**Kick-off: 200 W AC servo motor with holding brake**

A builder of small handling axes needs this motor for vertical slides. It supplies a large appliance manufacturer that reopens prices every year, so we must hold our price at 40,000 motors a year. This is a middle-priced product: cost counts on every piece, but a dropped load or a leaking motor would lose us the customer.

What the motor must do:

- **Output:** 200 W at 3000 rpm, 0.637 Nm continuous, 2.23 Nm peak, top speed 6000 rpm. The customer's 200 V class drive gives 1.6 A continuous and 5.8 A peak.
- **Mounting:** pilot 50 h7, 3 mm high; four M5 cap screws on a 70 mm circle, put in from the motor's side. Plain shaft 14 h6, its tip 30 mm from the mounting face.
- **Room:** 60 mm square and at most 135 mm behind the mounting face. On one side, the lead exits may stand out 15 mm. At most 1.7 kg.
- **Shaft loads:** 245 N radially, 25 mm from the mounting face, together with 74 N of thrust either way. Bearing life 15,000 hours at 3000 rpm.
- **Holding:** with the power off, the shaft holds rated torque. The brake releases on 24 V, also when hot and at 10 % under-voltage, and takes no more than 10 W.
- **Position:** 20 bits a turn, over 5 V and one RS-485 pair. At power-up, before the brake opens, the drive must know the rotor's angle well enough to start the motor.
- **Smoothness:** cogging at most 3 % of rated torque.
- **Environment:** machine halls with splashing water; IP65, except at the shaft opening and the lead plugs.
- **Leads:** one for power and brake, one for position, each at least 200 mm long with a plug. A damaged power lead must be replaceable without disturbing the shaft or the position measurement.

Processes and suppliers are open.

# The design

**1. The brake goes between the rotor and the rear bearing**

The radial load acts 29 mm in front of the front bearing's middle. With the brake inside the bearing span, the bearings stand 89.5 mm apart. The front one carries 245 × 118.5 / 89.5 = 324 N and the rear one 79 N.

The alternative is a rear bearing right behind the windings, with the brake outside it. The span falls to about 58 mm and the front load rises to about 368 N. The encoder would also hang on a long overhung shaft. The inside brake wins, although it must join the rotor before the housing closes.

**2. A stacked housing that leaves room for the M5 heads**

The M5 screws enter from behind, so everything behind the 6 mm mounting plate is a 60 mm square with fluted corners. The 4.5 mm flute radius clears an 8.5 mm screw head by 0.25 mm.

One deep casting behind the flange, rear bracket included, would be 88 mm long. At 1° of draft it would lose 1.5 mm a side, more than half of the 2.5 mm wall over the stator. I therefore stack a front flange, a straight frame, a brake housing and a rear bracket, and clamp them with four M3 × 90 screws. These engage 7.5 mm of thread in the flange. An encoder cover closes the rear.

Each of the three joints between the clamped sections has a spigot. A 1 mm O-ring in a 0.75 mm deep seat is squeezed by a quarter when metal meets metal. The tie screws pass outside the O-rings.

**3. 0.637 Nm from 1.6 A**

Twelve teeth and ten poles give 60 cogging periods a turn; twelve and eight would give 24 stronger ones. The rotor has two rows of ten crowned magnets, staggered by 3°, half a period. One lamination serves both rows, because its poles lie 1.5° off the key and the second pack is turned over.

The coils lie 0.5 mm apart, which leaves no lane for a winding needle in a closed ring. So the stator is twelve separate segments, each wound with 60 turns of 0.45 mm wire, then closed to a ring. With 0.9 T in the 0.5 mm air gap, the winding gives 1.5 × √2 × 2 × 240 × 0.933 × 0.9 × 0.017 × 0.030 = 0.44 Nm/A. At 1.6 A that is 0.70 Nm.

The stator is 0.09 mm larger than the frame's bore. Aluminium outgrows steel by 0.05 mm at 100 °C, so 0.04 mm of grip remains. Epoxy fills the slots and carries heat from the coils to the iron, which passes it to the frame.

**4. One fixed bearing, one sprung bearing**

Over the bearing span, the housing outgrows the shaft by about 0.06 mm for 60 K. Two fixed bearings would fight that. The front 6202 is bonded against a lip in the flange, with a circlip behind it. It has light-contact seals, because shields would let splashed water or coolant through to the friction disc. An ordinary contact pair would drag by about 0.02 Nm, more than the 0.013 Nm to spare in continuous torque. The rear 6000 floats in the bracket with 0.01 mm of play, and an O-ring keeps its outer ring from creeping.

A wave washer compressed 0.7 mm at 150 N/mm pushes the rotor forward with 105 N cold. The 0.06 mm of growth takes 9 N off when hot, so thrust of 74 N into the motor still leaves 22 N and, at nominal sizes, the rotor stays seated. Both bearing seats are cut directly in aluminium, which saves steel sleeves but relies on the bond and the O-ring.

The shaft is C45. In the 14.6 mm relief groove at the front seat, 245 N × 29 mm gives a nominal bending stress of 23 MPa.

**5. A brake that holds without power**

Six springs press an armature on a friction disc, and the disc on a fixed plate. Each gives 3.36 N/mm × 4.85 mm = 16.3 N, together 98 N. Two faces at a mean radius of 16.4 mm hold 2 × 0.35 × 98 × 0.0164 = 1.1 Nm. A single face would hold 0.56 Nm, below the rated torque.

The disc slides on a square hub, keyed and bonded to the shaft. Ground spacers set the release gap to 0.15 mm. The coil has 1380 turns and 73 ohms, so it takes 24² / 73 = 7.9 W.

**6. 20 bits from 512 lines**

Counting edges alone would need 262,144 lines, 0.3 µm apart on the 13 mm track radius. I use 512 lines, 0.16 mm apart, and interpolate each 2048 times. Separate U, V and W tracks give the pole position at standstill.

The glass disc runs 0.25 mm from its mask, set by a shim picked for each motor. An offset of 0.01 mm shifts the reading by about 130 counts, so the error that repeats each turn must be measured and stored on the encoder board.

**7. Leads that can be pulled**

The power lead has six cores: three phases, earth and two for the brake. Its inner plugs pass through windows under the outlet. The encoder lead has four cores and plugs into the encoder board.

A brass sleeve crimped on each jacket lies between two slotted ribs of its outlet and takes the pull, so the rubber only seals. The outlets' screw holes are blind, so water cannot follow the screws inside.

**Making, at 40,000 a year**

- Die-cast A380, machined at the fits: front flange, brake housing, rear bracket, encoder cover, encoder support. They need draft, and thick places are cored out.
- Extruded 6063-T6, then bored: frame. Its flutes and screw holes run straight through.
- Stamped and interlocked in the die, M400-50A: 720 stator and 60 rotor laminations a motor.
- Stamped and ground DC01: armature and fixed plate.
- Sintered steel: brake hub and magnet body.
- Turned: shaft, encoder hub (6061-T6), brake spacers (11SMnPb30).
- Moulded PBT-GF30: tooth insulators, bobbin, disc shroud, outlets.
- Coiled spring steel: brake springs.
- Hot-pressed phenolic: friction disc. Moulded NBR: outlet seals. Die-cut NBR: cover gasket.
- Etched FR4: connection board and encoder board.
- Bought: bearings, magnets, wire, wave washer, O-rings, screws, sockets, plugs, optical parts.

**Assembly**

1. Wind the segments, close the ring, solder on the connection board, pot, and lower the frame, heated to 200 °C, over the stator.
2. Bond the packs to the shaft and the magnets to the packs, wrap the magnets, fit the key and brake hub.
3. Build the brake with its disc centred on a square mandrel. Slide it onto the hub in plain view, then press on the rear bearing by its inner ring.
4. Fit the front bearing and circlip in the flange, and set the frame on it. Press in the rotor group while a sleeve through the pilot backs the inner ring.
5. Add the brake housing and rear bracket; tighten brake screws and tie screws.
6. Fit the encoder support, shim, disc and board. Align the disc through the board's centre hole, lock it, plug in the encoder lead, which runs through the cover, and close the cover.
7. Fit the power lead and both outlets last. For service, the power lead comes off from outside once the tie is cut; the encoder lead needs the cover off.

**Check against the brief**

- Continuous torque: 0.70 Nm cold; estimated 0.65 Nm hot, a thin margin of 0.013 Nm before iron losses and the drag of bearings and seals. These have to be worked out; if they take more, the stack must grow. To be tested.
- Peak torque: 0.65 × 5.8 / 1.6 = 2.36 Nm hot, before saturation, against 2.23 Nm. Whether saturation takes more than these 5 % must be calculated. To be tested.
- 6000 rpm: back-EMF is 0.44 / 3 × 628 × √3 = 160 V of 200 V. To be tested under load.
- Mounting face and shaft: met; pilot 50 h7 × 3 mm, four 5.5 mm holes for M5 on 70 mm, shaft 14 h6 with its tip at 30 mm.
- Room: met; 60 mm square, 120 of 135 mm behind the face, outlets 12 of 15 mm high.
- Mass: met, 1.5 of 1.7 kg.
- Shaft loads: strength met; a nominal 23 MPa of bending in the shaft at the front bearing, trebled for the groove's notch, is 70 MPa against a fatigue strength of about 250 MPa. Seating under inward thrust isn't shown: 22 N of preload is left when hot, and 0.15 mm less compression uses it up. The tolerances of washer and housing have to be added up, and a shim put behind the washer if they need it.
- Bearing life: met by calculation. With outward thrust the front bearing sees 0.56 × 324 + 1.75 × 179 = 495 N, and (7800 / 495)³ million turns is about 21,700 hours, against 15,000. The rear one sees 0.56 × 79 + 1.75 × 105 = 228 N and lasts longer. Grease life is to be tested.
- Holding: met while friction stays above 0.21. At 0.3 and a worn gap it holds 0.93 Nm.
- Release, hot at 21.6 V: estimated pull is 210 N at the new gap, but only 100 N at 0.3 mm, against 95 N of springs. To be tested; 0.3 mm is the wear limit. If the brake fails to release there, the limit must drop to 0.25 mm, with an estimated 130 N.
- Brake power: met, 7.9 of 10 W.
- 20 bits: missed as yet. The optics are provided for, but the model has no circuits on the encoder board: the interpolator, the memory for the stored error, the RS-485 driver and the light source's regulator have still to be worked out. Signal quality is to be tested, since heat opens the disc's gap by about 0.06 mm.
- Angle at power-up: missed as yet, because the same circuits must send it. The optics suffice for starting. The U, V and W tracks tell it to 360 / 5 / 6 = 12°, so the drive is at most 30° electrical off and keeps at least 87 % of the torque.
- Cogging: to be tested.
- IP65: to be tested. Water or coolant that passes the front bearing's light-contact seals can wet the friction disc and let the slide drop. Before release the seals' drag has to be measured, and the brake must hold in a test with a splashed shaft end.
- Leads: met, about 230 mm or more outside the motor. Power lead replacement: met.
- Price: not costed; this must be done before release.

Two questions to the customer are open. The braked shaft can rock by 0.1 / 6 + 0.15 / 21.5 rad, about 1.4°: do the slides allow it? There is no temperature sensor, so the drive must work out the heating from the current: can it? If not, the hub needs a closer fit, or the winding a sensor.

design.py (build123d, millimetres) builds the pieces and their assembly, and ends with product, the parts list, where each made piece names the folder of its shop programs. Part 1 of 2:

FILE: design.py
"""AC servo motor, 200 W, 60 mm flange, with holding brake and 20-bit optical encoder.

It stands on its encoder cover, shaft up. "Front" is the shaft end (+z); both outlets are on the -x side.
"""

from functools import cache
from math import copysign, cos, radians, sin, tan

from build123d import *


# ---- Joints of the housing, as heights above the floor
FACE_Z = 120  # mounting face
FRAME_FRONT_Z = 110
FRAME_REAR_Z = 68
BRACKET_FRONT_Z = 39
BRACKET_REAR_Z = 22

# ---- Section of the body: a square, fluted at the corners for the heads of the M5 mounting screws
SIDE = 60
FLUTE_R = 4.5
RIDGE_R = 3
DRAFT = 1
CORE_DRAFT = 3
LEAD_IN = 0.3
TIE_R, TIE_ANGLE = 31.75, 58.5
TIE_D, TIE_L = 3, 90  # length
SPIGOT_D, SPIGOT_H, SPIGOT_PLAY = 55, 3, 0.03
O_RING_CORD, O_RING_DEPTH, O_RING_ROOM = 1, 0.75, 1.3
EDGE_BREAK = 0.2
CLEARANCE = {2: 2.4, 2.5: 2.9, 3: 3.4}  # holes for screws, ISO 273 medium
PITCH = {2: 0.4, 2.5: 0.45, 3: 0.5}

# ---- Front flange; mates with the usual 60 mm servo face: pilot 50 h7 x 3, 4 x 5.5 on PCD 70
PLATE_T, CORNER_R = 6, 4
MOUNT_PCD, MOUNT_HOLE_D = 70, 5.5
PILOT_D, PILOT_H, PILOT_CHAMFER = 50, 3, 0.4
OPENING_D, LIP_T = 26, 1.5
FRONT_SPIGOT_D, FRONT_SPIGOT_H = 54, 2.5
FLANGE_POCKET_R, FLANGE_WEB, FLANGE_RIBS, FLANGE_RIB_W, RIDGE_CORE_D = (21, 25.6), 2.8, 4, 2.5, 3.4
CIRCLIP_GROOVE_D, CIRCLIP_GROOVE_W, CIRCLIP_T = 37, 1.6, 1.5  # DIN 472 for a 35 bore
FLANGE_L = FACE_Z - FRAME_FRONT_Z

# ---- Bearings: bore, outside, width, outside of the inner ring
FRONT_BEARING = (15, 35, 11, 21.4)  # 6202 with light-contact seals on both sides, which keep splashes off the brake
REAR_BEARING = (10, 26, 8, 15.1)  # 6000 ZZ
FRONT_BEARING_Z = FACE_Z + PILOT_H - LIP_T - FRONT_BEARING[2]
REAR_BEARING_Z = 22.5
BEARING_GLUE_GAP = 0.02  # the front bearing's outer ring is bonded against the lip
CREEP_GROOVE_Z, CREEP_GROOVE_W, CREEP_GROOVE_DEPTH = 27.5, 1.4, 0.8  # an O-ring keeps the floating ring from creeping
WAVE_D, WAVE_T, WAVE_TURNS, WAVE_ROOM, WAVE_PRELOAD = (20.6, 25.6), 0.35, 2, 1.6, 0.7  # 105 N cold and 96 N hot, against 74 N of thrust

# ---- Stator: twelve wound segments
TEETH = 12
SHEET_T, SHEETS = 0.5, 60
STACK_L = SHEETS * SHEET_T
STACK_Z = 71.5
STATOR_D, STATOR_BORE, SHRINK_FIT = 55, 34, 0.09  # 0.04 of the fit is left at 100 C
TOOTH_W, YOKE_X, NECK_X = 4.6, 24.2, 18.2
SHOE_W, SHOE_X = 7.2, 17.3
ROOT_R = 0.5
LOCK_AT, LOCK_R = 26.3, 0.5
PEG_X, PEG_D, PEG_L, PEG_HOLE_D = 24.35, 1.2, 1.5, 1.3
DIMPLE_X, DIMPLE_D, DIMPLE_H, DIMPLE_FIT = (20.6, 26.4), 1, 0.25, 0.02  # half-sheared pegs lock each sheet into the next
LINER_T, LINER_LAP = 0.2, 2  # the liner laps the insulator at each end of the stack
COIL_X = (18.5, 23.7)
COIL_GAP, END_TURN, WIRE_D, COIL_TURNS = 0.25, (2.2, 2.9), 0.45, 60  # 0.44 Nm an ampere
BED_H, BED_R, BED_POCKET = LINER_LAP + 0.4, 0.6, (3.8, 2.2, 1.2)
GUIDE_H, GUIDE_X, GUIDE_W, GUIDE_DRAFT = BED_H + 3, (17.2, 25.2), (6.2, 12.2), 0.6
COIL_END_R, COIL_END_ANGLE = 23, 7.5
RING_BOARD_D, RING_BOARD_T, COIL_HOLE_D = (34.6, 51.2), 1.2, 0.7
PHASE_PAD_X, PHASE_PITCH, PHASE_PIN, PHASE_HOLE_D = -18.6, 3, 0.6, 1
RING_BOARD_Z = STACK_Z - GUIDE_H - RING_BOARD_T
POTTING_D, POTTING_Z = (34.1, 51.7), (RING_BOARD_Z - 1.2, STACK_Z + STACK_L + GUIDE_H + 0.4)

# ---- Rotor: ten poles in two rows, staggered by half a cogging period
POLES, ROWS, STAGGER = 10, 2, 3
CORE_D, CORE_BORE, CORE_GLUE_GAP = 27, 16, 0.04
CORE_KEY_W, CORE_KEY_H, CORE_KEY_PLAY, CORE_KEYWAY_X = 4, 0.9, 0.04, 6.9
CORE_DIMPLE_R, CORE_DIMPLES = 11, 5
CORE_RIB_W, CORE_RIB_H = 0.8, 0.6
MAGNET_T, MAGNET_EDGE, MAGNET_ANGLE = 2.8, 1.6, 32
WRAP_T = 0.2  # leaves an air gap of 0.5

# ---- Shaft: 14 h6, tip 30 from the mounting face
SHAFT_D, TIP_Z, TIP_CHAMFER = 14, FACE_Z + 30, 0.4
CENTRE_D, CENTRE_MOUTH_D, CENTRE_DEPTH = 2.8, 4.6, 6
COLLAR_D, NECK_D, HUB_SEAT_D, BRAKE_NECK_D, STUB_D = 19, 15, 13, 12, 8
SHAFT_REAR_Z, STUB_THREAD = 13, 9
BEARING_FIT, HUB_GLUE_GAP, STUB_PLAY = 0.004, 0.03, 0.01  # the bearings' seats are k5
RELIEF_W, RELIEF_DEPTH = 1, 0.2
KEY_W, KEY_L, KEY_SUNK, KEYWAY_DEPTH = 4, 8, 2.5, 1.8  # DIN 6885 A 4 x 4 x 8

# ---- Brake: spring-applied, released by 24 V
BRAKE_Z, BRAKE_D, BRAKE_L, BRAKE_BORE = 31, 50, 19, 14
COIL_GROOVE_D, COIL_GROOVE_DEPTH, LEAD_SLOT_W = (23, 37), 15.5, 5
BRAKE_SCREW_R, BRAKE_MOUNT_ANGLE, BRAKE_THREAD = 21.5, 75, 6.5
BOBBIN_T, BARREL_T, BOBBIN_L, BOBBIN_PLAY, BRAKE_COIL_D = 1, 1.1, 14.9, 0.1, 36.2
FORK_R, FORK_W, FORK_SLIT, RESIN_SUNK = 24, 4.4, 1.2, 0.2
FORK_RISE, FORK_BARE = 0.2, 0.6  # the fork is thicker than the cheek that it feeds; its tips, with the gate marks, stand out of the resin in the open slot
BRAKE_WIRE_D, BRAKE_TURNS = 0.2, 1380  # 73 ohms; hot and at 21.6 V it pulls 210 N across the new gap, 130 N across 0.25 and 100 N across 0.3
SPRINGS, SPRING_ANGLE, SPRING_POCKET_D, SPRING_POCKET_DEPTH = 6, 30, 4.4, 11
SPRING_D, SPRING_WIRE, SPRING_COILS, SPRING_FREE = 4, 0.6, 10, 16  # 98 N together: 1.1 Nm at a friction of 0.35, 0.68 Nm at 0.21
BRAKE_GAP = 0.15  # within 0.03, by the grade of the spacers; it releases until wear has doubled it
ARMATURE_T, ARMATURE_BORE = 2.85, 14.5
DISC_D, DISC_T, DISC_RELIEF_D, DISC_RELIEF, DISC_LEAD_IN = 37.6, 4, 28, 0.2, 0.5
FIXED_PLATE_T, FIXED_PLATE_BORE = 1.9, 26
SPACER_D, SPACER_BORE, SPACER_PLAY = 4.5, 2.7, 0.15
HUB_AF, HUB_R, HUB_L, HUB_Z, HUB_PLAY = 18, 3, 9, 53.4, 0.1
HUB_LEAD_IN, HUB_LAND = 0.5, 0.15
POLE_FACE_Z = BRAKE_Z + BRAKE_L
BOBBIN_Z = POLE_FACE_Z - COIL_GROOVE_DEPTH
ARMATURE_Z = POLE_FACE_Z + BRAKE_GAP
DISC_Z = ARMATURE_Z + ARMATURE_T
FIXED_PLATE_Z = DISC_Z + DISC_T
SPACER_L = FIXED_PLATE_Z - POLE_FACE_Z
SPRING_L = SPRING_POCKET_DEPTH + BRAKE_GAP
KEY_Z = HUB_Z + HUB_L / 2

# ---- Brake housing and rear bracket, inside
FRAME_L = FRAME_FRONT_Z - FRAME_REAR_Z
HOUSING_L, HOUSING_BORE, HOUSING_DRAFT = FRAME_REAR_Z - BRACKET_FRONT_Z, 52.4, 0.7
BRACKET_L, BRAKE_PILOT_H, BRAKE_PLAY = BRACKET_FRONT_Z - BRACKET_REAR_Z, 2, 0.04
BOSS_D, BOSS_H, BOSS_OPENING_D, BEARING_FLOAT = 32, 2.5, 19, 0.01
BRACKET_POCKET_R, BRACKET_POCKET_DEPTH, BRACKET_BAR_W = (17.2, 26.2), 6, (8.6, 5.5)
TIE_POCKET_D, TIE_SEAT_Z = 6.5, 27.5
BRAKE_HEAD_D, BRAKE_HEAD_DEPTH = 6, 4

# ---- Encoder
SUPPORT_D, SUPPORT_FOOT_T, SUPPORT_WALL_D, SUPPORT_H, SUPPORT_WEB, SUPPORT_BORE = 49, 3, 37, 8, 2.5, 14
SUPPORT_SCREW_R, SUPPORT_SCREW_ANGLE = 21.5, 15
POST_R, POST_ANGLE, POST_D, POST_THREAD = 21, 90, 5, 5.5
DOWEL_ANGLE, DOWEL_D, DOWEL_L, DOWEL_SUNK, DOWEL_FIT, DOWEL_PLAY = 175, 2.5, 6, 4.2, 0.01, 0.05
TRACK_R, TRACK_ANGLE = 13, 270
LED_D, LED_PLAY, LED_PITCH, LED_PIN_L, LED_NOTCH_W, FLEX_PAD_Y = 3, 0.1, 1.6, 1.8, 5, 20
CODE_DISC_D, CODE_DISC_T, CODE_DISC_PLAY, OPTICAL_GAP = 32, 1, 0.1, 0.25
ENCODER_HUB_D, ENCODER_HUB_L, ENCODER_FLANGE_D, ENCODER_FLANGE_T = 12, 8.5, 20, 1
SENSOR, MASK = (5, 7, 1), (4.4, 6, 0.55)
SHIM = (4, 7.9, 0.5)  # DIN 988, picked for each motor to set the optical gap within 0.03; heat opens the gap by 0.06
BOARD_D, BOARD_T, BOARD_Z, BOARD_BORE, BOARD_FLAT, BOARD_HOLE_D = 48, 1.6, 9, 8, 22, 2.2
SHROUD_D, SHROUD_T, SHROUD_BRIM_D, SHROUD_GAP = 36, 1.2, 42, 0.4
SOCKET, SOCKET_AT, SOCKET_PITCH, PLUG_GRIP = (4.1, 8.3, 4.2), (-13.5, 6), 1.25, 0.04
CODE_DISC_Z = BOARD_Z + SENSOR[2] + MASK[2] + OPTICAL_GAP
ENCODER_HUB_Z = CODE_DISC_Z - ENCODER_FLANGE_T
LED_Z = BRACKET_REAR_Z - SUPPORT_H + SUPPORT_WEB

# ---- Encoder cover
GASKET_T, GASKET_GAP = 1, 0.8  # all flat seals are squeezed by a fifth, against a hard stop
GASKET_D, GASKET_SEAT_D = (52.6, 57.6), 57.8
COVER_H = BRACKET_REAR_Z
COVER_BORE, COVER_FLOOR, COVER_EDGE_R, COVER_LUG_T, PAD_Z = 51, 2.2, 1.5, 5, 2.5
COVER_SCREW_ANGLE, COVER_POCKET_D, COVER_THREAD = 90 - TIE_ANGLE, 5.8, 6.5

# ---- Outlets. "at" is the middle as (y, z); cable, screws and window are measured from there
OUTLET_H, OUTLET_WALL, OUTLET_R, OUTLET_LUG, OUTLET_POCKET_D = 12, 1.5, 2.5, 3.5, 4.8
OUTLET_FOOT_D, OUTLET_THREAD, OUTLET_HOLE = 4, 3.1, 3.7  # blind, so that no water follows the screws
CABLE_H, BUSH_WALL, BUSH_L, BUSH_GRIP = 5.3, 1.2, 2.5, 0.2
POWER = dict(at=(0, 53.5), size=(21, 28), cable_d=7, cable_y=0, screws=[(-7.6, 0), (7.6, 0)], window=(10.4, 10.2), window_at=(0, 6.2))
SIGNAL = dict(at=(8, 12), size=(18, 18), cable_d=6, cable_y=3, screws=[(-6, 6), (6, -6)], window=(9, 9), window_at=(-1.5, -3))
LEAD_BUSH_D, LEAD_BUSH_L = (7.9, 8.9), 5.4  # the board's plug passes through it
RELIEF_RING_T, RELIEF_RING_L, RELIEF_BITE, RELIEF_PLAY = 0.9, 3, 0.25, 0.5
RIB_T, RIB_SLOT_PLAY = 1.2, 0.3  # one rib before the relief ring and one behind it
RELIEF_AT = BUSH_L + RIB_T + (RELIEF_RING_L + RELIEF_PLAY) / 2  # the ring's middle, from the front wall
JACKET_IN = BUSH_L + 2 * RIB_T + RELIEF_RING_L + RELIEF_PLAY
WINDOW_LINER_T, WINDOW_LINER_L, BRAKE_WINDOW_D = 0.5, 3.8, 6
EARTH_AT, LUG_ANGLE, LUG_T, LUG_L, LUG_BARREL_D = (6, -9), -35, 0.5, 7.5, 2.5
EARTH_WASHER = (2.7, 5.5, 0.4)

# ---- Sockets of stator and brake, as (deep, wide, high). Their mouths face the windows under the power outlet
PHASE_SOCKET, PHASE_MOUTH_X, PHASE_PLUG_OUT, PHASE_WIRE_X = (5.6, 10.4, 4.4), -25.4, 4, -27.6
BRAKE_SOCKET, BRAKE_MOUTH_X, BRAKE_PLUG_OUT, BRAKE_PITCH, BRAKE_TAIL = (5.4, 4, 5.5), -25.6, 4.4, 2, (1.4, 0.5, 0.5)
SOCKET_WALL, SOCKET_KEY = 0.7, 0.8
PHASE_SOCKET_Z = POTTING_Z[0] - PHASE_SOCKET[2] / 2
BRAKE_SOCKET_Z = BOBBIN_Z + BOBBIN_L - BOBBIN_T - BRAKE_SOCKET[2] / 2

# ---- Leads
CORE_D_POWER, CORE_D_BRAKE, CORE_D_SIGNAL, FLEX_T = 1.3, 1.1, 0.9, 0.4
SLEEVE_T = 0.5
TIE_BAND, TIE_HEAD, TIE_HEAD_AT, TIE_TAIL = (3.2, 1), (5, 5, 3), -2, 0.6
POWER_WAY = [(-35.3, 0, 67.5), (-34.5, 7, 86.5), (-34.5, 13, 94), (-40.5, 16, 102.5), (-50.5, 12, 106.5), (-58, 5, 104), (-74.5, -8.5, 92), (-95, -26, 66), (-110, -42, 30), (-126, -62, 9), (-146, -86, 7)]
SIGNAL_WAY = [(-35.3, 11, 21), (-36, 14.5, 42), (-37.5, 16.5, 66), (-41, 15.5, 86), (-49, 11.5, 96), (-58.5, 6.8, 95.5), (-75.3, 0.3, 85), (-97, -8, 58), (-114, -17, 24), (-134, -28, 7), (-158, -42, 5.5)]
POWER_SLEEVES, SIGNAL_SLEEVES, TIE_ALONG = [(0.2, 24), (49, 208)], [(72, 210)], 65  # lengths along the leads

UP, DOWN = (0, 0, 1), (0, 0, -1)
STANDING = (Align.CENTER, Align.CENTER, Align.MIN)
HANGING = (Align.CENTER, Align.CENTER, Align.MAX)
INWARD, OUTWARD = (Align.MIN, Align.CENTER, Align.CENTER), (Align.MAX, Align.CENTER, Align.CENTER)


def polar(radius, angle):
    return radius * cos(radians(angle)), radius * sin(radians(angle))


def circle_of(radius, count, start=0):
    return [polar(radius, start + k * 360 / count) for k in range(count)]


def slope(angle):
    return tan(radians(angle))


TIE_HOLES = circle_of(TIE_R, 4, TIE_ANGLE)
MOUNT_HOLES = circle_of(MOUNT_PCD / 2, 4, 45)
COVER_HOLES = circle_of(TIE_R, 4, COVER_SCREW_ANGLE)
BRAKE_HOLES = circle_of(BRAKE_SCREW_R, 3)
BRAKE_MOUNT_HOLES = circle_of(BRAKE_SCREW_R, 3, BRAKE_MOUNT_ANGLE)
SPRING_HOLES = circle_of(BRAKE_SCREW_R, SPRINGS, SPRING_ANGLE)
SUPPORT_HOLES = circle_of(SUPPORT_SCREW_R, 3, SUPPORT_SCREW_ANGLE)
POSTS = circle_of(POST_R, 3, POST_ANGLE)
DOWELS = circle_of(POST_R, 2, DOWEL_ANGLE)
COIL_ENDS = circle_of(COIL_END_R, 2 * TEETH, -COIL_END_ANGLE)
PHASE_PADS = {phase: (PHASE_PAD_X, k * PHASE_PITCH) for phase, k in (("W", 1), ("U", 0), ("V", -1))}
PHASE_SOCKET_PLACE, BRAKE_SOCKET_PLACE = Pos(PHASE_MOUTH_X, 0, PHASE_SOCKET_Z), Pos(BRAKE_MOUTH_X, 0, BRAKE_SOCKET_Z)
FLUTE_AT = MOUNT_HOLES[0][0] - FLUTE_R


# ======== Sketches that several pieces share


def fluted_corners(inset=0):
    """Corners of the body's section as (x, y, radius), counter-clockwise."""
    flat, flute = SIDE / 2 - inset, FLUTE_AT - inset
    quarter = [(flat, flute, RIDGE_R - inset), (flute, flute, FLUTE_R + inset), (flute, flat, RIDGE_R - inset)]
    return [(*(x * c - y * s, x * s + y * c), r) for c, s in ((1, 0), (0, 1), (-1, 0), (0, -1)) for x, y, r in quarter]


def rounded(corners):
    """A polygon through corners (x, y) or (x, y, radius)."""
    with BuildSketch() as outline:
        Polygon(*[corner[:2] for corner in corners], align=None)
        for x, y, radius in (corner for corner in corners if len(corner) == 3):
            fillet(outline.vertices().sort_by_distance((x, y, 0))[0], radius)
    return outline.sketch


def oblong(width, height, radius):
    with BuildSketch() as outline:
        RectangleRounded(width, height, radius)
    return outline.sketch


def discs(centres, diameter):
    with BuildSketch() as outline:
        with Locations(*centres):
            Circle(diameter / 2)
    return outline.sketch


@cache
def fluted(inset=0):
    return rounded(fluted_corners(inset))


def turned(corners):
    """Half a section through corners (radius, z), to revolve about Z."""
    return Plane.XZ * rounded(corners)


def drafted(outline, height, angle):
    """A prism along z that narrows away from its outline by the draft angle."""
    base = Plane(outline.faces()[0].center(), z_dir=(0, 0, copysign(1, height)))
    prisms = [Solid.extrude(face, (0, 0, height)) for face in outline.faces()]
    return [prism.draft(prism.faces().filter_by(Axis.Z, reverse=True), base, angle) for prism in prisms]


def sectors(radii, bars, corner_r):
    """A ring that radial bars (angle, width) divide into pockets."""
    with BuildSketch() as pockets:
        Circle(radii[1])
        Circle(radii[0], mode=Mode.SUBTRACT)
        for angle, width in bars:
            Rectangle(SIDE, width, rotation=angle, align=(Align.MIN, Align.CENTER), mode=Mode.SUBTRACT)
        fillet(pockets.vertices(), corner_r)
    return pockets.sketch


def corner_pockets(angle, diameter):
    """Room for four screw heads, cut out of the ridges."""
    x, y = polar(TIE_R, angle)
    with BuildSketch() as pockets:
        with PolarLocations(0, 4):
            with Locations((x + diameter / 2, y + diameter / 2)):
                RectangleRounded(2 * diameter, 2 * diameter, diameter / 2)
    return pockets.sketch


def cored(outline, depth, floor_r, angle=CORE_DRAFT):
    """Drafted pockets above an outline, with rounded floors."""
    return [pocket.fillet(floor_r, pocket.edges().group_by(Axis.Z)[-1]) for pocket in drafted(outline, depth, angle)]


def outlet_pad(y, width, top, bottom, angle):
    """A pad as cast on the -x side, with stock for milling it flat."""
    with BuildSketch(Plane.XY.offset(top)) as outline:
        with Locations((-SIDE / 2 + 0.7, y)):
            Rectangle(2.6, width)
    return drafted(outline.sketch, bottom - top, angle)


def socket_corners(diameter, face, way):
    """A seat for a spigot, with the room for its O-ring, from the face inward; way: +1 if the metal lies above."""
    r, room = diameter / 2, diameter / 2 + O_RING_ROOM
    floor = face + way * O_RING_DEPTH
    return [(room, face), (room, floor), (r + LEAD_IN, floor), (r, floor + way * LEAD_IN)]


def side_plane(outlet):
    """The pad of an outlet, seen from outside: its x runs along -y and its y along +z."""
    return Plane((-SIDE / 2, *outlet["at"]), x_dir=(0, -1, 0), z_dir=(-1, 0, 0))


def on_pad(point):
    return -point[0], point[1]


def fixing_holes(pad, outlet):
    return extrude(pad * discs(list(map(on_pad, outlet["screws"])), 2), -OUTLET_HOLE, mode=Mode.PRIVATE)


# ======== Housing


def flange_pockets():
    """Cored pockets round the bearing boss and in the free ridges."""
    end = -FLANGE_L - FRONT_SPIGOT_H
    ribs = [(k * 360 / FLANGE_RIBS + 45, FLANGE_RIB_W) for k in range(FLANGE_RIBS)]
    return [*cored(Pos(0, 0, end) * sectors(FLANGE_POCKET_R, ribs, 1.6), -end - FLANGE_WEB, 0.8), *cored(Pos(0, 0, end) * discs(COVER_HOLES, RIDGE_CORE_D), -end - FLANGE_WEB, 0.6)]


def make_front_flange():
    """Origin: the middle of the mounting face."""
    seat_r, seat_top = (FRONT_BEARING[1] + BEARING_GLUE_GAP) / 2, PILOT_H - LIP_T
    groove_top, end = seat_top - FRONT_BEARING[2], -FLANGE_L - FRONT_SPIGOT_H
    with BuildPart() as flange:
        add(drafted(oblong(SIDE, SIDE, CORNER_R), -PLATE_T, DRAFT))
        chamfer(flange.edges().group_by(Axis.Z)[-1], EDGE_BREAK)
        add(drafted(Pos(0, 0, -PLATE_T) * fluted(PLATE_T * slope(DRAFT)), PLATE_T - FLANGE_L, DRAFT))
        Cylinder(PILOT_D / 2, PILOT_H, align=STANDING)
        chamfer(flange.edges().sort_by(Axis.Z)[-1], PILOT_CHAMFER)
        with Locations((0, 0, -FLANGE_L)):
            Cylinder((FRONT_SPIGOT_D - SPIGOT_PLAY) / 2, FRONT_SPIGOT_H, align=HANGING)
        chamfer(flange.edges().sort_by(Axis.Z)[0], LEAD_IN)
        add(flange_pockets(), mode=Mode.SUBTRACT)
        # Opening, bearing seat and circlip groove
        bore = [(0, PILOT_H), (OPENING_D / 2, PILOT_H), (OPENING_D / 2, seat_top), (seat_r, seat_top), (seat_r, groove_top),
                (CIRCLIP_GROOVE_D / 2, groove_top), (CIRCLIP_GROOVE_D / 2, groove_top - CIRCLIP_GROOVE_W), (seat_r, groove_top - CIRCLIP_GROOVE_W),
                (seat_r, end + LEAD_IN), (seat_r + LEAD_IN, end), (0, end)]
        revolve(turned(bore), Axis.Z, mode=Mode.SUBTRACT)
        for centres, d in ((MOUNT_HOLES, MOUNT_HOLE_D), (TIE_HOLES, TIE_D)):
            with Locations(*centres):
                CounterSinkHole(d / 2, d / 2 + EDGE_BREAK, counter_sink_angle=90)
    return flange.part


def make_frame():
    """Extruded section. Origin: the middle of its rear end. The stator stops on the step in its bore."""
    step = STACK_Z + STACK_L - FRAME_REAR_Z
    with BuildPart() as frame:
        extrude(fluted(), FRAME_L, dir=UP)
        bore = [(0, 0), *socket_corners(STATOR_D, 0, 1), (STATOR_D / 2, step), (FRONT_SPIGOT_D / 2, step), *socket_corners(FRONT_SPIGOT_D, FRAME_L, -1)[::-1], (0, FRAME_L)]
        revolve(turned(bore), Axis.Z, mode=Mode.SUBTRACT)
        with Locations(*TIE_HOLES):
            Hole(CLEARANCE[TIE_D] / 2)
    return frame.part


def make_brake_housing():
    """Origin: the middle of its front face."""
    seat = -HOUSING_L + SPIGOT_H + 0.5
    pad = Pos(0, 0, -FRAME_REAR_Z) * side_plane(POWER).location
    with BuildPart() as housing:
        add(drafted(fluted(), -HOUSING_L, HOUSING_DRAFT))
        add(outlet_pad(0, POWER["size"][0] + 2, 0, -HOUSING_L, HOUSING_DRAFT))
        split(bisect_by=Plane.YZ.offset(-SIDE / 2))
        Cylinder((SPIGOT_D - SPIGOT_PLAY) / 2, SPIGOT_H, align=STANDING)
        chamfer(housing.edges().sort_by(Axis.Z)[-1], LEAD_IN)
        bore = [(0, SPIGOT_H), (HOUSING_BORE / 2, SPIGOT_H), (HOUSING_BORE / 2 + (SPIGOT_H - seat) * slope(DRAFT), seat), (SPIGOT_D / 2, seat),
                *socket_corners(SPIGOT_D, -HOUSING_L, 1)[::-1], (0, -HOUSING_L)]
        revolve(turned(bore), Axis.Z, mode=Mode.SUBTRACT)
        with Locations(*TIE_HOLES):
            Hole(CLEARANCE[TIE_D] / 2)
        # Under the outlet: two fixing holes, the windows for the two plugs and the earth hole
        add(fixing_holes(pad, POWER), mode=Mode.SUBTRACT)
        with BuildSketch(pad):
            with Locations(on_pad(POWER["window_at"])):
                RectangleRounded(*POWER["window"], OUTLET_R)
            with Locations((0, BRAKE_SOCKET_Z - POWER["at"][1])):
                Circle(BRAKE_WINDOW_D / 2)
            with Locations(on_pad(EARTH_AT)):
                Circle(2.5 / 2)
        extrude(amount=-SIDE / 4, mode=Mode.SUBTRACT)
    return housing.part


def bracket_pockets(stock=0):
    """Cored from the rear: pockets between the screws' bars, and room for the tie screws' heads."""
    rear = Pos(0, 0, -BRACKET_L - stock)
    bars = [(angle + k * 120, width) for angle, width in zip((BRAKE_MOUNT_ANGLE, SUPPORT_SCREW_ANGLE), BRACKET_BAR_W) for k in range(3)]
    widen = stock * slope(CORE_DRAFT)
    pockets = sectors((BRACKET_POCKET_R[0] - widen, BRACKET_POCKET_R[1] + widen), [(angle, width - 2 * widen) for angle, width in bars], 2 + widen)
    heads = corner_pockets(TIE_ANGLE, TIE_POCKET_D + 2 * widen)
    return [*cored(rear * pockets, BRACKET_POCKET_DEPTH + stock, 1), *drafted(rear * heads, TIE_SEAT_Z - BRACKET_REAR_Z + stock, CORE_DRAFT)]


def make_rear_bracket():
    """Origin: the middle of its front face. It carries the brake in front and the encoder behind."""
    floor, end = BRAKE_Z - BRACKET_FRONT_Z, -BRACKET_L - BOSS_H
    seat_r, seat_end = (REAR_BEARING[1] + BEARING_FLOAT) / 2, REAR_BEARING_Z - WAVE_ROOM - BRACKET_FRONT_Z
    pilot_r, pilot_top = (BRAKE_D + BRAKE_PLAY) / 2, floor + BRAKE_PILOT_H
    with BuildPart() as bracket:
        add(drafted(fluted(), -BRACKET_L, DRAFT))
        Cylinder((SPIGOT_D - SPIGOT_PLAY) / 2, SPIGOT_H, align=STANDING)
        chamfer(bracket.edges().sort_by(Axis.Z)[-1], LEAD_IN)
        with Locations((0, 0, -BRACKET_L)):
            Cylinder((BOSS_D - SPIGOT_PLAY) / 2, BOSS_H, align=HANGING)
        chamfer(bracket.edges().sort_by(Axis.Z)[0], LEAD_IN)
        bore = [(0, SPIGOT_H), (HOUSING_BORE / 2, SPIGOT_H), (HOUSING_BORE / 2, pilot_top), (pilot_r + LEAD_IN, pilot_top), (pilot_r, pilot_top - LEAD_IN), (pilot_r, floor),
                (seat_r + LEAD_IN, floor), (seat_r, floor - LEAD_IN), (seat_r, seat_end), (BOSS_OPENING_D / 2, seat_end), (BOSS_OPENING_D / 2, end), (0, end)]
        revolve(turned(bore), Axis.Z, mode=Mode.SUBTRACT)
        with Locations((0, 0, CREEP_GROOVE_Z - BRACKET_FRONT_Z)):
            Cylinder(REAR_BEARING[1] / 2 + CREEP_GROOVE_DEPTH, CREEP_GROOVE_W, mode=Mode.SUBTRACT)
        rear = Pos(0, 0, -BRACKET_L)
        add(bracket_pockets(), mode=Mode.SUBTRACT)
        with Locations(*TIE_HOLES):
            Hole(CLEARANCE[TIE_D] / 2)
        with Locations(*SUPPORT_HOLES):
            Hole(2.5 / 2)
        with Locations(*[rear * Pos(x, y) * Rot(180, 0, 0) for x, y in BRAKE_MOUNT_HOLES]):
            CounterBoreHole(CLEARANCE[3] / 2, BRAKE_HEAD_D / 2, BRAKE_HEAD_DEPTH)
        with Locations(rear):
            with Locations(*COVER_HOLES):
                Cylinder(2.5 / 2, COVER_THREAD + 1.5, align=STANDING, mode=Mode.SUBTRACT)
    return bracket.part


def make_encoder_cover(stock=0):
    """Origin: the middle of its closed end. With stock it is the raw casting."""
    rim = COVER_H + stock
    with BuildPart() as cover:
        add(drafted(Pos(0, 0, rim) * fluted(-stock * slope(DRAFT)), -rim, DRAFT))
        fillet(cover.edges().group_by(Axis.Z)[0], COVER_EDGE_R)
        add(drafted(corner_pockets(COVER_SCREW_ANGLE, COVER_POCKET_D), COVER_H - COVER_LUG_T, DRAFT), mode=Mode.SUBTRACT)
        add(outlet_pad(SIGNAL["at"][0], SIGNAL["size"][0] + 0.4, rim, PAD_Z, DRAFT))
        floor_r = COVER_BORE / 2 - (COVER_H - COVER_FLOOR) * slope(1.5)
        revolve(turned([(0, COVER_FLOOR), (floor_r, COVER_FLOOR, COVER_EDGE_R), (COVER_BORE / 2 + stock * slope(1.5), rim), (0, rim)]), Axis.Z, mode=Mode.SUBTRACT)
        if not stock:
            split(bisect_by=Plane.YZ.offset(-SIDE / 2))
            with Locations(*COVER_HOLES):
                Hole(CLEARANCE[2.5] / 2)
            with Locations((0, 0, rim)):
                Cylinder(GASKET_SEAT_D / 2, GASKET_GAP, align=HANGING, mode=Mode.SUBTRACT)
            add(fixing_holes(side_plane(SIGNAL).location, SIGNAL), mode=Mode.SUBTRACT)
            with BuildSketch(side_plane(SIGNAL)):
                with Locations(on_pad(SIGNAL["window_at"])):
                    Circle(SIGNAL["window"][0] / 2)
            extrude(amount=-SIDE / 4, mode=Mode.SUBTRACT)
    return cover.part


def make_cover_gasket():
    """Lies in the cover's rim, inside its screws."""
    return make_tube(*GASKET_D, GASKET_T)


# ======== Outlets. Origin: the middle of the pad; z points away from the motor, y toward the shaft end


def screw_notches(outlet, diameter):
    """Room round an outlet's screws, open to its sides."""
    with BuildSketch() as notches:
        for x, y in map(on_pad, outlet["screws"]):
            with Locations((x + copysign(diameter / 2, x), y + copysign(diameter / 2, y) if y else 0)):
                RectangleRounded(2 * diameter, 2 * diameter, diameter / 2) if y else SlotCenterToCenter(diameter, diameter)
    return notches.sketch


def outlet_room(outlet):
    with BuildSketch() as room:
        RectangleRounded(*(size - 2 * OUTLET_WALL for size in outlet["size"]), OUTLET_R - 1)
        add(screw_notches(outlet, OUTLET_POCKET_D + 2 * (OUTLET_WALL - 0.3)), mode=Mode.SUBTRACT)
    return room.sketch


def cable_notch(outlet, radius):
    """A notch round the cable that opens toward the pad, drawn on the outlet's front wall."""
    with BuildSketch(Plane.XZ.offset(-outlet["size"][1] / 2)) as notch:
        with Locations((-outlet["cable_y"], 0)):
            Trapezoid(2 * radius + 2 * CABLE_H * slope(CORE_DRAFT), CABLE_H, 90 - CORE_DRAFT, align=(Align.CENTER, Align.MIN))
        with Locations((-outlet["cable_y"], CABLE_H)):
            Circle(radius)
    return notch.sketch


def bush_outline(outlet, squeeze=0):
    return cable_notch(outlet, outlet["cable_d"] / 2 + BUSH_WALL - squeeze)


def outlet_pockets(outlet):
    """The wires' room round the anchorage, and the relief ring's pocket in it."""
    front, width = outlet["size"][1] / 2, outlet["cable_d"] + 2 * RELIEF_RING_T + RELIEF_PLAY
    with BuildSketch() as pockets:
        add(outlet_room(outlet))
        with Locations((-outlet["cable_y"], front)):
            RectangleRounded(width + 2 * OUTLET_WALL, 2 * JACKET_IN, 0.8, mode=Mode.SUBTRACT)
        for amount in (-0.6, 0.6):  # rounds its corners
            offset(amount=amount)
        with Locations((-outlet["cable_y"], front - RELIEF_AT)):
            RectangleRounded(width, RELIEF_RING_L + RELIEF_PLAY, 0.3)
    return pockets.sketch


def make_outlet(outlet):
    """Two feet under its screws reach through the seal to the pad. Two slotted ribs take pull and push on the lead, and the cheeks between them its twist."""
    foot, screws = Pos(0, 0, GASKET_GAP), list(map(on_pad, outlet["screws"]))
    with BuildPart() as hood:
        add(drafted(foot * oblong(*outlet["size"], OUTLET_R), OUTLET_H - GASKET_GAP, DRAFT))
        fillet(hood.edges().group_by(Axis.Z)[-1], 2)
        add(drafted(Pos(0, 0, OUTLET_H) * screw_notches(outlet, OUTLET_POCKET_D), OUTLET_LUG - OUTLET_H, DRAFT), mode=Mode.SUBTRACT)
        add(cored(foot * outlet_pockets(outlet), OUTLET_H - GASKET_GAP - OUTLET_WALL, 0.1, DRAFT), mode=Mode.SUBTRACT)
        extrude(bush_outline(outlet, BUSH_GRIP), BUSH_L, mode=Mode.SUBTRACT)
        extrude(cable_notch(outlet, (outlet["cable_d"] + RIB_SLOT_PLAY) / 2), JACKET_IN + RIB_T, mode=Mode.SUBTRACT)
        with Locations(*screws):
            Cylinder(OUTLET_FOOT_D / 2, GASKET_GAP, align=STANDING)
            Hole(CLEARANCE[2] / 2)
    return hood.part


def make_outlet_seal(outlet):
    """Flat seal and cable bush in one; the outlet squeezes the bush onto the cable."""
    with BuildPart() as seal:
        with BuildSketch():
            RectangleRounded(*outlet["size"], OUTLET_R)
            add(outlet_room(outlet), mode=Mode.SUBTRACT)
            with Locations(*map(on_pad, outlet["screws"])):
                Circle(OUTLET_FOOT_D / 2 + 0.1, mode=Mode.SUBTRACT)
        extrude(amount=GASKET_T)
        extrude(bush_outline(outlet), BUSH_L)
        with BuildSketch(Plane.XZ.offset(-outlet["size"][1] / 2)):
            with Locations((-outlet["cable_y"], CABLE_H)):
                Circle(outlet["cable_d"] / 2)
        extrude(amount=BUSH_L, mode=Mode.SUBTRACT)
    return seal.part


def make_power_outlet():
    return make_outlet(POWER)


def make_encoder_outlet():
    return make_outlet(SIGNAL)


def make_power_seal():
    return make_outlet_seal(POWER)


def make_encoder_seal():
    return make_outlet_seal(SIGNAL)


# ======== Stator. Origin on the motor's axis; the tooth lies along +x


def segment_outline():
    """Yoke, tooth and shoe, with a rib on one end of the yoke and a groove in the other."""
    half, outer_r = 180 / TEETH, (STATOR_D + SHRINK_FIT) / 2
    side = [(SIDE / 2, SIDE / 2 * slope(half)), (YOKE_X, YOKE_X * slope(half)), (YOKE_X, TOOTH_W / 2, ROOT_R), (NECK_X, TOOTH_W / 2, ROOT_R), (SHOE_X, SHOE_W / 2), (STATOR_BORE / 4, SHOE_W / 2)]
    with BuildSketch() as segment:
        add(rounded(side + [(x, -y, *r) for x, y, *r in side[::-1]]))
        Circle(outer_r, mode=Mode.INTERSECT)
        Circle(STATOR_BORE / 2, mode=Mode.SUBTRACT)
        with Locations(polar(LOCK_AT, half)):
            Circle(LOCK_R)
        with Locations(polar(LOCK_AT, -half)):
            Circle(LOCK_R + 0.02, mode=Mode.SUBTRACT)
        with Locations((PEG_X, 0)):
            Circle(PEG_HOLE_D / 2, mode=Mode.SUBTRACT)
    return segment.sketch


def interlocked(outline, dimples):
    """A sheet with half-sheared dimples: a pit below and a peg above, which the die presses into the pit of the next sheet."""
    with BuildPart() as sheet:
        extrude(outline, SHEET_T, dir=UP)
        with Locations(*dimples):
            Cylinder(DIMPLE_D / 2, DIMPLE_H, align=STANDING, mode=Mode.SUBTRACT)
            with Locations((0, 0, SHEET_T)):
                Cylinder((DIMPLE_D + DIMPLE_FIT) / 2, DIMPLE_H, align=STANDING)
    return sheet.part


def make_stator_lamination():
    return interlocked(segment_outline(), [(x, 0) for x in DIMPLE_X])


def slot_middle(x, short):
    return x, x * slope(180 / TEETH) - short


# The liner's back: down the coil's flank, along the yoke, the tooth and the shoe, and past the shoe's tip
LINER_BACK = [slot_middle(COIL_X[0], COIL_GAP - LINER_T), slot_middle(YOKE_X, COIL_GAP - LINER_T), (YOKE_X, TOOTH_W / 2), (NECK_X, TOOTH_W / 2), (SHOE_X, SHOE_W / 2),
              slot_middle(SHOE_X, COIL_GAP)]


@cache
def make_slot_liner():
    """Origin halfway along the stack. Its flap is folded over the wound coil, between the phases."""
    with BuildPart() as liner:
        with BuildSketch():
            with BuildLine():
                FilletPolyline(*LINER_BACK, radius=[LINER_T + 0.1, ROOT_R, ROOT_R, ROOT_R])
                offset(amount=LINER_T, side=Side.LEFT)
            make_face()
        extrude(amount=STACK_L / 2 + LINER_LAP, both=True)
    return liner.part


@cache
def make_tooth_insulator():
    """Stands on the end of the stack, inside the liners' ends: a bed for the wire between two guides, and a peg."""
    (inside, outside), (shoe, yoke) = GUIDE_X, [width / 2 for width in GUIDE_W]
    shoe_x = NECK_X - (NECK_X - SHOE_X) * (2 * shoe - TOOTH_W) / (SHOE_W - TOOTH_W)
    guides = [[(inside, shoe), (shoe_x, shoe), (NECK_X, TOOTH_W / 2)], [(YOKE_X, yoke), (outside, yoke, 0.5)]]
    with BuildPart() as insulator:
        with Locations(((NECK_X + YOKE_X) / 2, 0)):
            Box(YOKE_X - NECK_X + 0.4, TOOTH_W, BED_H, align=STANDING)
            fillet(insulator.edges().filter_by(Axis.X).group_by(Axis.Z)[-1], BED_R)
            Box(*BED_POCKET, align=STANDING, mode=Mode.SUBTRACT)
        for side in guides:
            add(drafted(rounded([(x, -y, *r) for x, y, *r in side] + side[::-1]), GUIDE_H, GUIDE_DRAFT))
        with Locations((PEG_X, 0)):
            Cylinder(PEG_D / 2, PEG_L, align=HANGING)
    return insulator.part


@cache
def make_coil():
    """Origin halfway along the stack. Both ends are led to the rear; the turns are one body."""
    bed_l = STACK_L + 2 * BED_H
    with BuildPart() as coil:
        for x, build in zip(COIL_X, END_TURN):
            with BuildSketch(Plane.YZ.offset(x)):
                RectangleRounded(2 * (x * slope(180 / TEETH) - COIL_GAP), bed_l + 2 * build, BED_R + build)
        loft()
        with BuildSketch(Plane.YZ):
            RectangleRounded(TOOTH_W + 2 * LINER_T, bed_l, BED_H - LINER_LAP)
        extrude(amount=STATOR_D, mode=Mode.SUBTRACT)
        with BuildSketch(Plane.XY.offset(-bed_l / 2)):
            with Locations(*COIL_ENDS[:2]):
                Circle(WIRE_D / 2)
        extrude(amount=BED_H - GUIDE_H - RING_BOARD_T - 0.5)
    return coil.part


@cache
def make_connection_board():
    """Joins the twelve coils in star."""
    with BuildPart() as board:
        with BuildSketch():
            Circle(RING_BOARD_D[1] / 2)
            Circle(RING_BOARD_D[0] / 2, mode=Mode.SUBTRACT)
            with Locations(*COIL_ENDS):
                Circle(COIL_HOLE_D / 2, mode=Mode.SUBTRACT)
            with Locations(*PHASE_PADS.values()):
                Circle(PHASE_HOLE_D / 2, mode=Mode.SUBTRACT)
        extrude(amount=RING_BOARD_T)
    return board.part


STACK_MIDDLE = Pos(0, 0, STACK_Z + STACK_L / 2)
TOOTH_TURNS = [Rot(0, 0, k * 360 / TEETH) for k in range(TEETH)]
BOTH_WAYS = [Location(), Rot(180, 0, 0)]
COIL_PLACES = [turn * STACK_MIDDLE for turn in TOOTH_TURNS]
LINER_PLACES = [place * way for place in COIL_PLACES for way in BOTH_WAYS]
INSULATOR_PLACES = [place * Pos(0, 0, STACK_L / 2) for place in LINER_PLACES]


def make_potting():
    """Epoxy that fills the slots and encases the end turns, the board and the socket's tails. Origin on the floor."""
    with BuildPart() as potting:
        with Locations((0, 0, POTTING_Z[0])):
            add(make_tube(*POTTING_D, POTTING_Z[1] - POTTING_Z[0]))
        back = PHASE_MOUTH_X + PHASE_SOCKET[0]
        with Locations((back, 0, POTTING_Z[0])):
            Box(-POTTING_D[0] / 2 - 0.3 - back, PHASE_SOCKET[1], PHASE_SOCKET[2] - 1, align=(Align.MIN, Align.CENTER, Align.MAX))
        with BuildSketch(Plane.XY.offset(STACK_Z)):
            with PolarLocations(0, TEETH):
                add(segment_outline())
            with PolarLocations(PEG_X, TEETH):
                Circle(PEG_HOLE_D)
        extrude(amount=STACK_L, mode=Mode.SUBTRACT)
        with Locations(*LINER_PLACES):
            add(make_slot_liner(), mode=Mode.SUBTRACT)
        with Locations(*INSULATOR_PLACES):
            add(make_tooth_insulator(), mode=Mode.SUBTRACT)
        with Locations(*COIL_PLACES):
            add(make_coil(), mode=Mode.SUBTRACT)
        with Locations((0, 0, RING_BOARD_Z)):
            add(make_tube(*RING_BOARD_D, RING_BOARD_T), mode=Mode.SUBTRACT)
        with Locations(PHASE_SOCKET_PLACE):
            add(make_phase_socket(), mode=Mode.SUBTRACT)
    # The resin doesn't reach the closed pockets under the coils
    return Part() + potting.solids().sort_by(SortBy.VOLUME)[-1]


# ======== Rotor


def shaft_steps():
    """The shaft from its tip to its rear end: (diameter, z where the step ends, ground or not)."""
    return [(SHAFT_D, FRONT_BEARING_Z + FRONT_BEARING[2] + LEAD_IN, True), (FRONT_BEARING[0] + BEARING_FIT, FRONT_BEARING_Z, True),
            (COLLAR_D, STACK_Z + STACK_L, False), (CORE_BORE - CORE_GLUE_GAP, STACK_Z - 1, True), (NECK_D, HUB_Z + HUB_L, False),
            (HUB_SEAT_D - HUB_GLUE_GAP, HUB_Z - 1, True), (BRAKE_NECK_D, REAR_BEARING_Z + REAR_BEARING[2], False),
            (REAR_BEARING[0] + BEARING_FIT, REAR_BEARING_Z - 0.5, True), (STUB_D - STUB_PLAY, SHAFT_REAR_Z, True)]


def shaft_outline():
    """Corners (radius, z) from the tip: a lead-in on every step, which takes up all of a low one."""
    steps = shaft_steps()
    corners = [(SHAFT_D / 2 - TIP_CHAMFER, TIP_Z), (SHAFT_D / 2, TIP_Z - TIP_CHAMFER)]
    for (d, z, _), (next_d, _, _) in zip(steps, steps[1:]):
        step = abs(next_d - d) / 2
        lead_in = LEAD_IN if step > 2 * LEAD_IN else step
        shoulder = [(max(d, next_d) / 2 - lead_in, z)] if lead_in < step else []
        if next_d > d:
            corners += [(d / 2, z), *shoulder, (next_d / 2, z - lead_in)]
        else:
            corners += [(d / 2, z + lead_in), *shoulder, (next_d / 2, z)]
    return corners + [(steps[-1][0] / 2, SHAFT_REAR_Z + LEAD_IN), (steps[-1][0] / 2 - LEAD_IN, SHAFT_REAR_Z)]


def shaft_reliefs():
    """Grooves at the shoulders of ground seats: (seat diameter, lower z)."""
    steps = shaft_steps()
    return [(steps[1][0], steps[1][1])] + [(d, before[1] - RELIEF_W) for before, (d, _, ground) in zip(steps[2:], steps[3:]) if ground]


CORE_KEYWAY_Z = (HUB_Z + HUB_L, STACK_Z + STACK_L)  # its straight part: it is open at the hub's shoulder


def make_shaft():
    """Origin on the floor, so that its stations read as heights."""
    cone = (CENTRE_MOUTH_D - CENTRE_D) / 2 / slope(30)
    centre = [(0, TIP_Z - CENTRE_DEPTH - CENTRE_D / 2 / slope(59)), (CENTRE_D / 2, TIP_Z - CENTRE_DEPTH), (CENTRE_D / 2, TIP_Z - cone), (CENTRE_MOUTH_D / 2, TIP_Z)]
    thread = [(CENTRE_MOUTH_D / 2, SHAFT_REAR_Z), (3 / 2, SHAFT_REAR_Z + (CENTRE_MOUTH_D - 3) / 2 / slope(30)), (3 / 2, SHAFT_REAR_Z + STUB_THREAD + 1.5), (0, SHAFT_REAR_Z + STUB_THREAD + 1.5)]
    with BuildPart() as shaft:
        revolve(turned(centre + shaft_outline() + thread), Axis.Z)
        for d, z in shaft_reliefs():
            revolve(turned([(d / 2 - RELIEF_DEPTH, z), (d / 2 + 0.1, z), (d / 2 + 0.1, z + RELIEF_W), (d / 2 - RELIEF_DEPTH, z + RELIEF_W)]), Axis.Z, mode=Mode.SUBTRACT)
        with BuildSketch(Plane.YZ.offset(HUB_SEAT_D / 2 - KEY_SUNK)):
            with Locations((0, KEY_Z)):
                SlotOverall(KEY_L, KEY_W, rotation=90)
        extrude(amount=KEY_W, mode=Mode.SUBTRACT)
        with BuildSketch(Plane.YZ.offset(CORE_KEYWAY_X)):
            SlotCenterPoint((0, sum(CORE_KEYWAY_Z) / 2), (0, CORE_KEYWAY_Z[1]), CORE_KEY_W)
        extrude(amount=CORE_KEY_W, mode=Mode.SUBTRACT)
    return shaft.part


def rotor_outline():
    """The poles lie half the stagger off the key, so that a pack which is turned over gives the second row."""
    with BuildSketch() as bore:
        Circle(CORE_BORE / 2)
        with Locations((CORE_BORE / 2, 0)):
            Rectangle(2 * CORE_KEY_H, CORE_KEY_W - CORE_KEY_PLAY, mode=Mode.SUBTRACT)
        fillet(bore.vertices().filter_by(lambda corner: corner.X > 0), SHEET_T / 2)
    with BuildSketch() as sheet:
        Circle(CORE_D / 2)
        with PolarLocations(CORE_D / 2, POLES, 180 / POLES + STAGGER / 2):
            Rectangle(2 * CORE_RIB_H, CORE_RIB_W)
        add(bore.sketch, mode=Mode.SUBTRACT)
    return sheet.sketch


CORE_DIMPLE_AT = circle_of(CORE_DIMPLE_R, CORE_DIMPLES, 180 / POLES + STAGGER / 2)


def make_rotor_lamination():
    """Ribs on its rim space the magnets, and the key in its bore clocks and drives it."""
    return interlocked(rotor_outline(), CORE_DIMPLE_AT)


def magnet_outline():
    """Crowned against cogging."""
    r, half = CORE_D / 2, MAGNET_ANGLE / 2
    with BuildSketch() as outline:
        with BuildLine():
            ThreePointArc(polar(r, -half), (r, 0), polar(r, half))
            Line(polar(r, half), polar(r + MAGNET_EDGE, half))
            ThreePointArc(polar(r + MAGNET_EDGE, half), (r + MAGNET_T, 0), polar(r + MAGNET_EDGE, -half))
            Line(polar(r + MAGNET_EDGE, -half), polar(r, -half))
        make_face()
    return outline.sketch


def make_magnet():
    with BuildPart() as magnet:
        extrude(magnet_outline(), STACK_L / ROWS, dir=UP)
    return magnet.part


def make_tube(inside, outside, length):
    with BuildPart() as tube:
        Cylinder(outside / 2, length, align=STANDING)
        Hole(inside / 2)
    return tube.part


def make_magnet_wrap():
    """Over one row; its resin fills the valleys between the crowns."""
    with BuildPart() as wrap:
        with BuildSketch():
            Circle(CORE_D / 2 + MAGNET_T + WRAP_T)
            Circle(CORE_D / 2 + MAGNET_EDGE + WRAP_T, mode=Mode.SUBTRACT)
            with PolarLocations(0, POLES):
                add(magnet_outline(), mode=Mode.SUBTRACT)
        extrude(amount=STACK_L / ROWS)
    return wrap.part


# ======== Brake


def coil_room():
    """The coil's groove and the slot for its socket."""
    with BuildSketch() as room:
        Circle(COIL_GROOVE_D[1] / 2)
        Rectangle(BRAKE_D / 2 + 1, LEAD_SLOT_W, align=(Align.MAX, Align.CENTER))
        Circle(COIL_GROOVE_D[0] / 2, mode=Mode.SUBTRACT)
    return room.sketch


def make_brake_magnet_body():
    """Origin: the middle of its back."""
    with BuildPart() as body:
        Cylinder(BRAKE_D / 2, BRAKE_L, align=STANDING)
        chamfer(body.edges().sort_by(Axis.Z)[0], LEAD_IN)
        Hole(BRAKE_BORE / 2)
        extrude(Pos(0, 0, BRAKE_L) * coil_room(), COIL_GROOVE_DEPTH, dir=DOWN, mode=Mode.SUBTRACT)
        with Locations((0, 0, BRAKE_L)):
            with Locations(*SPRING_HOLES):
                Cylinder(SPRING_POCKET_D / 2, SPRING_POCKET_DEPTH, align=HANGING, mode=Mode.SUBTRACT)
            with Locations(*BRAKE_HOLES):
                Cylinder(2.5 / 2, BRAKE_THREAD + 1.2, align=HANGING, mode=Mode.SUBTRACT)
        with Locations(*BRAKE_MOUNT_HOLES):
            Cylinder(3 / 2, BRAKE_THREAD + 1.2, align=STANDING, mode=Mode.SUBTRACT)
    return body.part

def winding_room(outer):
    """Corners (radius, z) of the room between the bobbin's cheeks, which open outward by their draft."""
    inner = COIL_GROOVE_D[0] / 2 + BOBBIN_PLAY + BARREL_T
    cheek = BOBBIN_T - (outer - inner) * slope(DRAFT)
    return [(outer, cheek), (inner, BOBBIN_T, 0.4), (inner, BOBBIN_L - BOBBIN_T, 0.4), (outer, BOBBIN_L - cheek)]


def bobbin_slit():
    """Through the front cheek, from the barrel outward."""
    with BuildSketch(Plane.XY.offset(BOBBIN_L + FORK_RISE)) as slit:
        with Locations((-COIL_GROOVE_D[0] / 2 - BOBBIN_PLAY - BARREL_T - 0.4, 0)):
            Rectangle(FORK_R, FORK_SLIT, align=(Align.MAX, Align.CENTER))
    return extrude(slit.sketch, -BOBBIN_T - FORK_RISE, mode=Mode.PRIVATE)


def make_brake_bobbin():
    """Its front cheek ends in a fork. The slit leads the start of the winding out past the later layers, and takes the socket's rib."""
    inner, outer = COIL_GROOVE_D[0] / 2 + BOBBIN_PLAY, COIL_GROOVE_D[1] / 2 - 2 * BOBBIN_PLAY
    with BuildPart() as bobbin:
        revolve(turned([(inner + BOBBIN_L * slope(0.6), 0), (outer, 0), *winding_room(outer), (outer, BOBBIN_L), (inner, BOBBIN_L)]), Axis.Z)
        with Locations((1 - outer, 0, BOBBIN_L + FORK_RISE)):
            Box(FORK_R - outer + 1, FORK_W, winding_room(outer)[0][1] + FORK_RISE, align=(Align.MAX, Align.CENTER, Align.MAX))
        add(bobbin_slit(), mode=Mode.SUBTRACT)
    return bobbin.part


def make_brake_coil():
    """Origin as the bobbin's. Its two ends are wrapped round the socket's tails and soldered. The turns are one body."""
    tail_x, tail_z = BRAKE_MOUTH_X + BRAKE_SOCKET[0] + BRAKE_TAIL[0], BRAKE_SOCKET_Z - BOBBIN_Z
    with BuildPart() as coil:
        revolve(turned(winding_room(BRAKE_COIL_D / 2)), Axis.Z)
        with BuildSketch(Plane.YZ.offset(tail_x)):
            with Locations((0, tail_z)):
                with GridLocations(0, BRAKE_PITCH, 1, 2):
                    Circle(BRAKE_WIRE_D / 2)
        extrude(amount=1 - tail_x - BRAKE_COIL_D / 2)
        with Locations(*[(tail_x, 0, tail_z + side * BRAKE_PITCH / 2) for side in (-1, 1)]):
            with Locations((BRAKE_WIRE_D, 0)):
                Box(BRAKE_TAIL[0], *[size + 2 * BRAKE_WIRE_D for size in BRAKE_TAIL[1:]], align=OUTWARD)
            Box(*BRAKE_TAIL, align=OUTWARD, mode=Mode.SUBTRACT)
    return coil.part


def make_brake_potting():
    """Epoxy that encases the winding, its joints and the back of the socket, to just under the pole face. Origin as the bobbin's."""
    with BuildPart() as potting:
        with BuildSketch():
            add(coil_room())
            Circle(FORK_R - FORK_BARE, mode=Mode.INTERSECT)
        extrude(amount=COIL_GROOVE_DEPTH - RESIN_SUNK)
        Cylinder(COIL_GROOVE_D[0] / 2 + BOBBIN_T, BOBBIN_L, align=STANDING, mode=Mode.SUBTRACT)
        add([make_brake_bobbin(), make_brake_coil()], mode=Mode.SUBTRACT)
        with Locations(Pos(0, 0, -BOBBIN_Z) * BRAKE_SOCKET_PLACE):
            add(make_brake_socket(), mode=Mode.SUBTRACT)
            Box(*BRAKE_SOCKET, align=INWARD, mode=Mode.SUBTRACT)
    return potting.part


def make_brake_spring():
    return make_tube(SPRING_D - 2 * SPRING_WIRE, SPRING_D, SPRING_L)


def armature_outline():
    """Three of its notches slide on the spacers, which take its torque; it fits in any of six turns."""
    with BuildSketch() as armature:
        Circle(BRAKE_D / 2)
        with PolarLocations(BRAKE_SCREW_R + SPACER_D, 6):
            SlotCenterToCenter(2 * SPACER_D, SPACER_D + SPACER_PLAY, mode=Mode.SUBTRACT)
        fillet([v for v in armature.vertices() if abs(Vector(v).length - BRAKE_D / 2) < 0.01], 1)
        Circle(ARMATURE_BORE / 2, mode=Mode.SUBTRACT)
    return armature.sketch


def make_armature():
    with BuildPart() as armature:
        extrude(armature_outline(), ARMATURE_T, dir=UP)
    return armature.part


def hub_square(more=0):
    """The hub's outline, so much larger a side."""
    return Rot(0, 0, 45) * oblong(HUB_AF + 2 * more, HUB_AF + 2 * more, HUB_R + more)


def make_friction_disc(stock=0):
    """Alike on both sides: it rubs only near its rim, and its hole has a lead-in for the hub. With stock it is the raw pressing."""
    with BuildPart() as disc:
        Cylinder(DISC_D / 2, DISC_T / 2 + stock, align=STANDING)
        with Locations((0, 0, DISC_T / 2 - DISC_RELIEF)):
            Cylinder(DISC_RELIEF_D / 2, DISC_T, align=STANDING, mode=Mode.SUBTRACT)
        extrude(hub_square(HUB_PLAY / 2), DISC_T, mode=Mode.SUBTRACT)
        chamfer(disc.faces().filter_by(Axis.Z).sort_by(Axis.Z)[1].inner_wires()[0].edges(), DISC_LEAD_IN)
        mirror(about=Plane.XY)
    return disc.part


def make_fixed_plate():
    with BuildPart() as plate:
        Cylinder(BRAKE_D / 2, FIXED_PLATE_T, align=STANDING)
        Hole(FIXED_PLATE_BORE / 2)
        with Locations(*BRAKE_HOLES):
            Hole(SPACER_BORE / 2)
    return plate.part


def make_brake_spacer():
    return make_tube(SPACER_BORE, SPACER_D, SPACER_L)


def hub_keyway():
    with BuildSketch() as keyway:
        Rectangle(HUB_SEAT_D / 2 + KEYWAY_DEPTH, KEY_W + 0.04, align=(Align.MIN, Align.CENTER))
    return keyway.sketch


def hub_nose():
    """The lead-in at the end that enters the friction disc."""
    with BuildPart() as nose:
        extrude(hub_square(-HUB_LAND), 2 * HUB_LEAD_IN)
        chamfer(nose.edges().group_by(Axis.Z)[0], HUB_LEAD_IN)
    return nose.part


def make_brake_hub():
    with BuildPart() as hub:
        extrude(Pos(0, 0, HUB_LEAD_IN) * hub_square(), HUB_L - HUB_LEAD_IN)
        add(hub_nose())
        Hole(HUB_SEAT_D / 2)
        extrude(hub_keyway(), HUB_L, mode=Mode.SUBTRACT)
    return hub.part


# ======== Encoder


def support_notch(stock=0):
    """Way out for the light source's flexible circuit."""
    notch = Rot(0, 0, TRACK_ANGLE) * Pos(SUPPORT_WALL_D / 2 + 2, 0, stock) * oblong(SUPPORT_D / 3, LED_NOTCH_W + 2 * stock * slope(CORE_DRAFT), 1)
    return drafted(notch, SUPPORT_WEB - SUPPORT_H + 0.5 - stock, CORE_DRAFT)
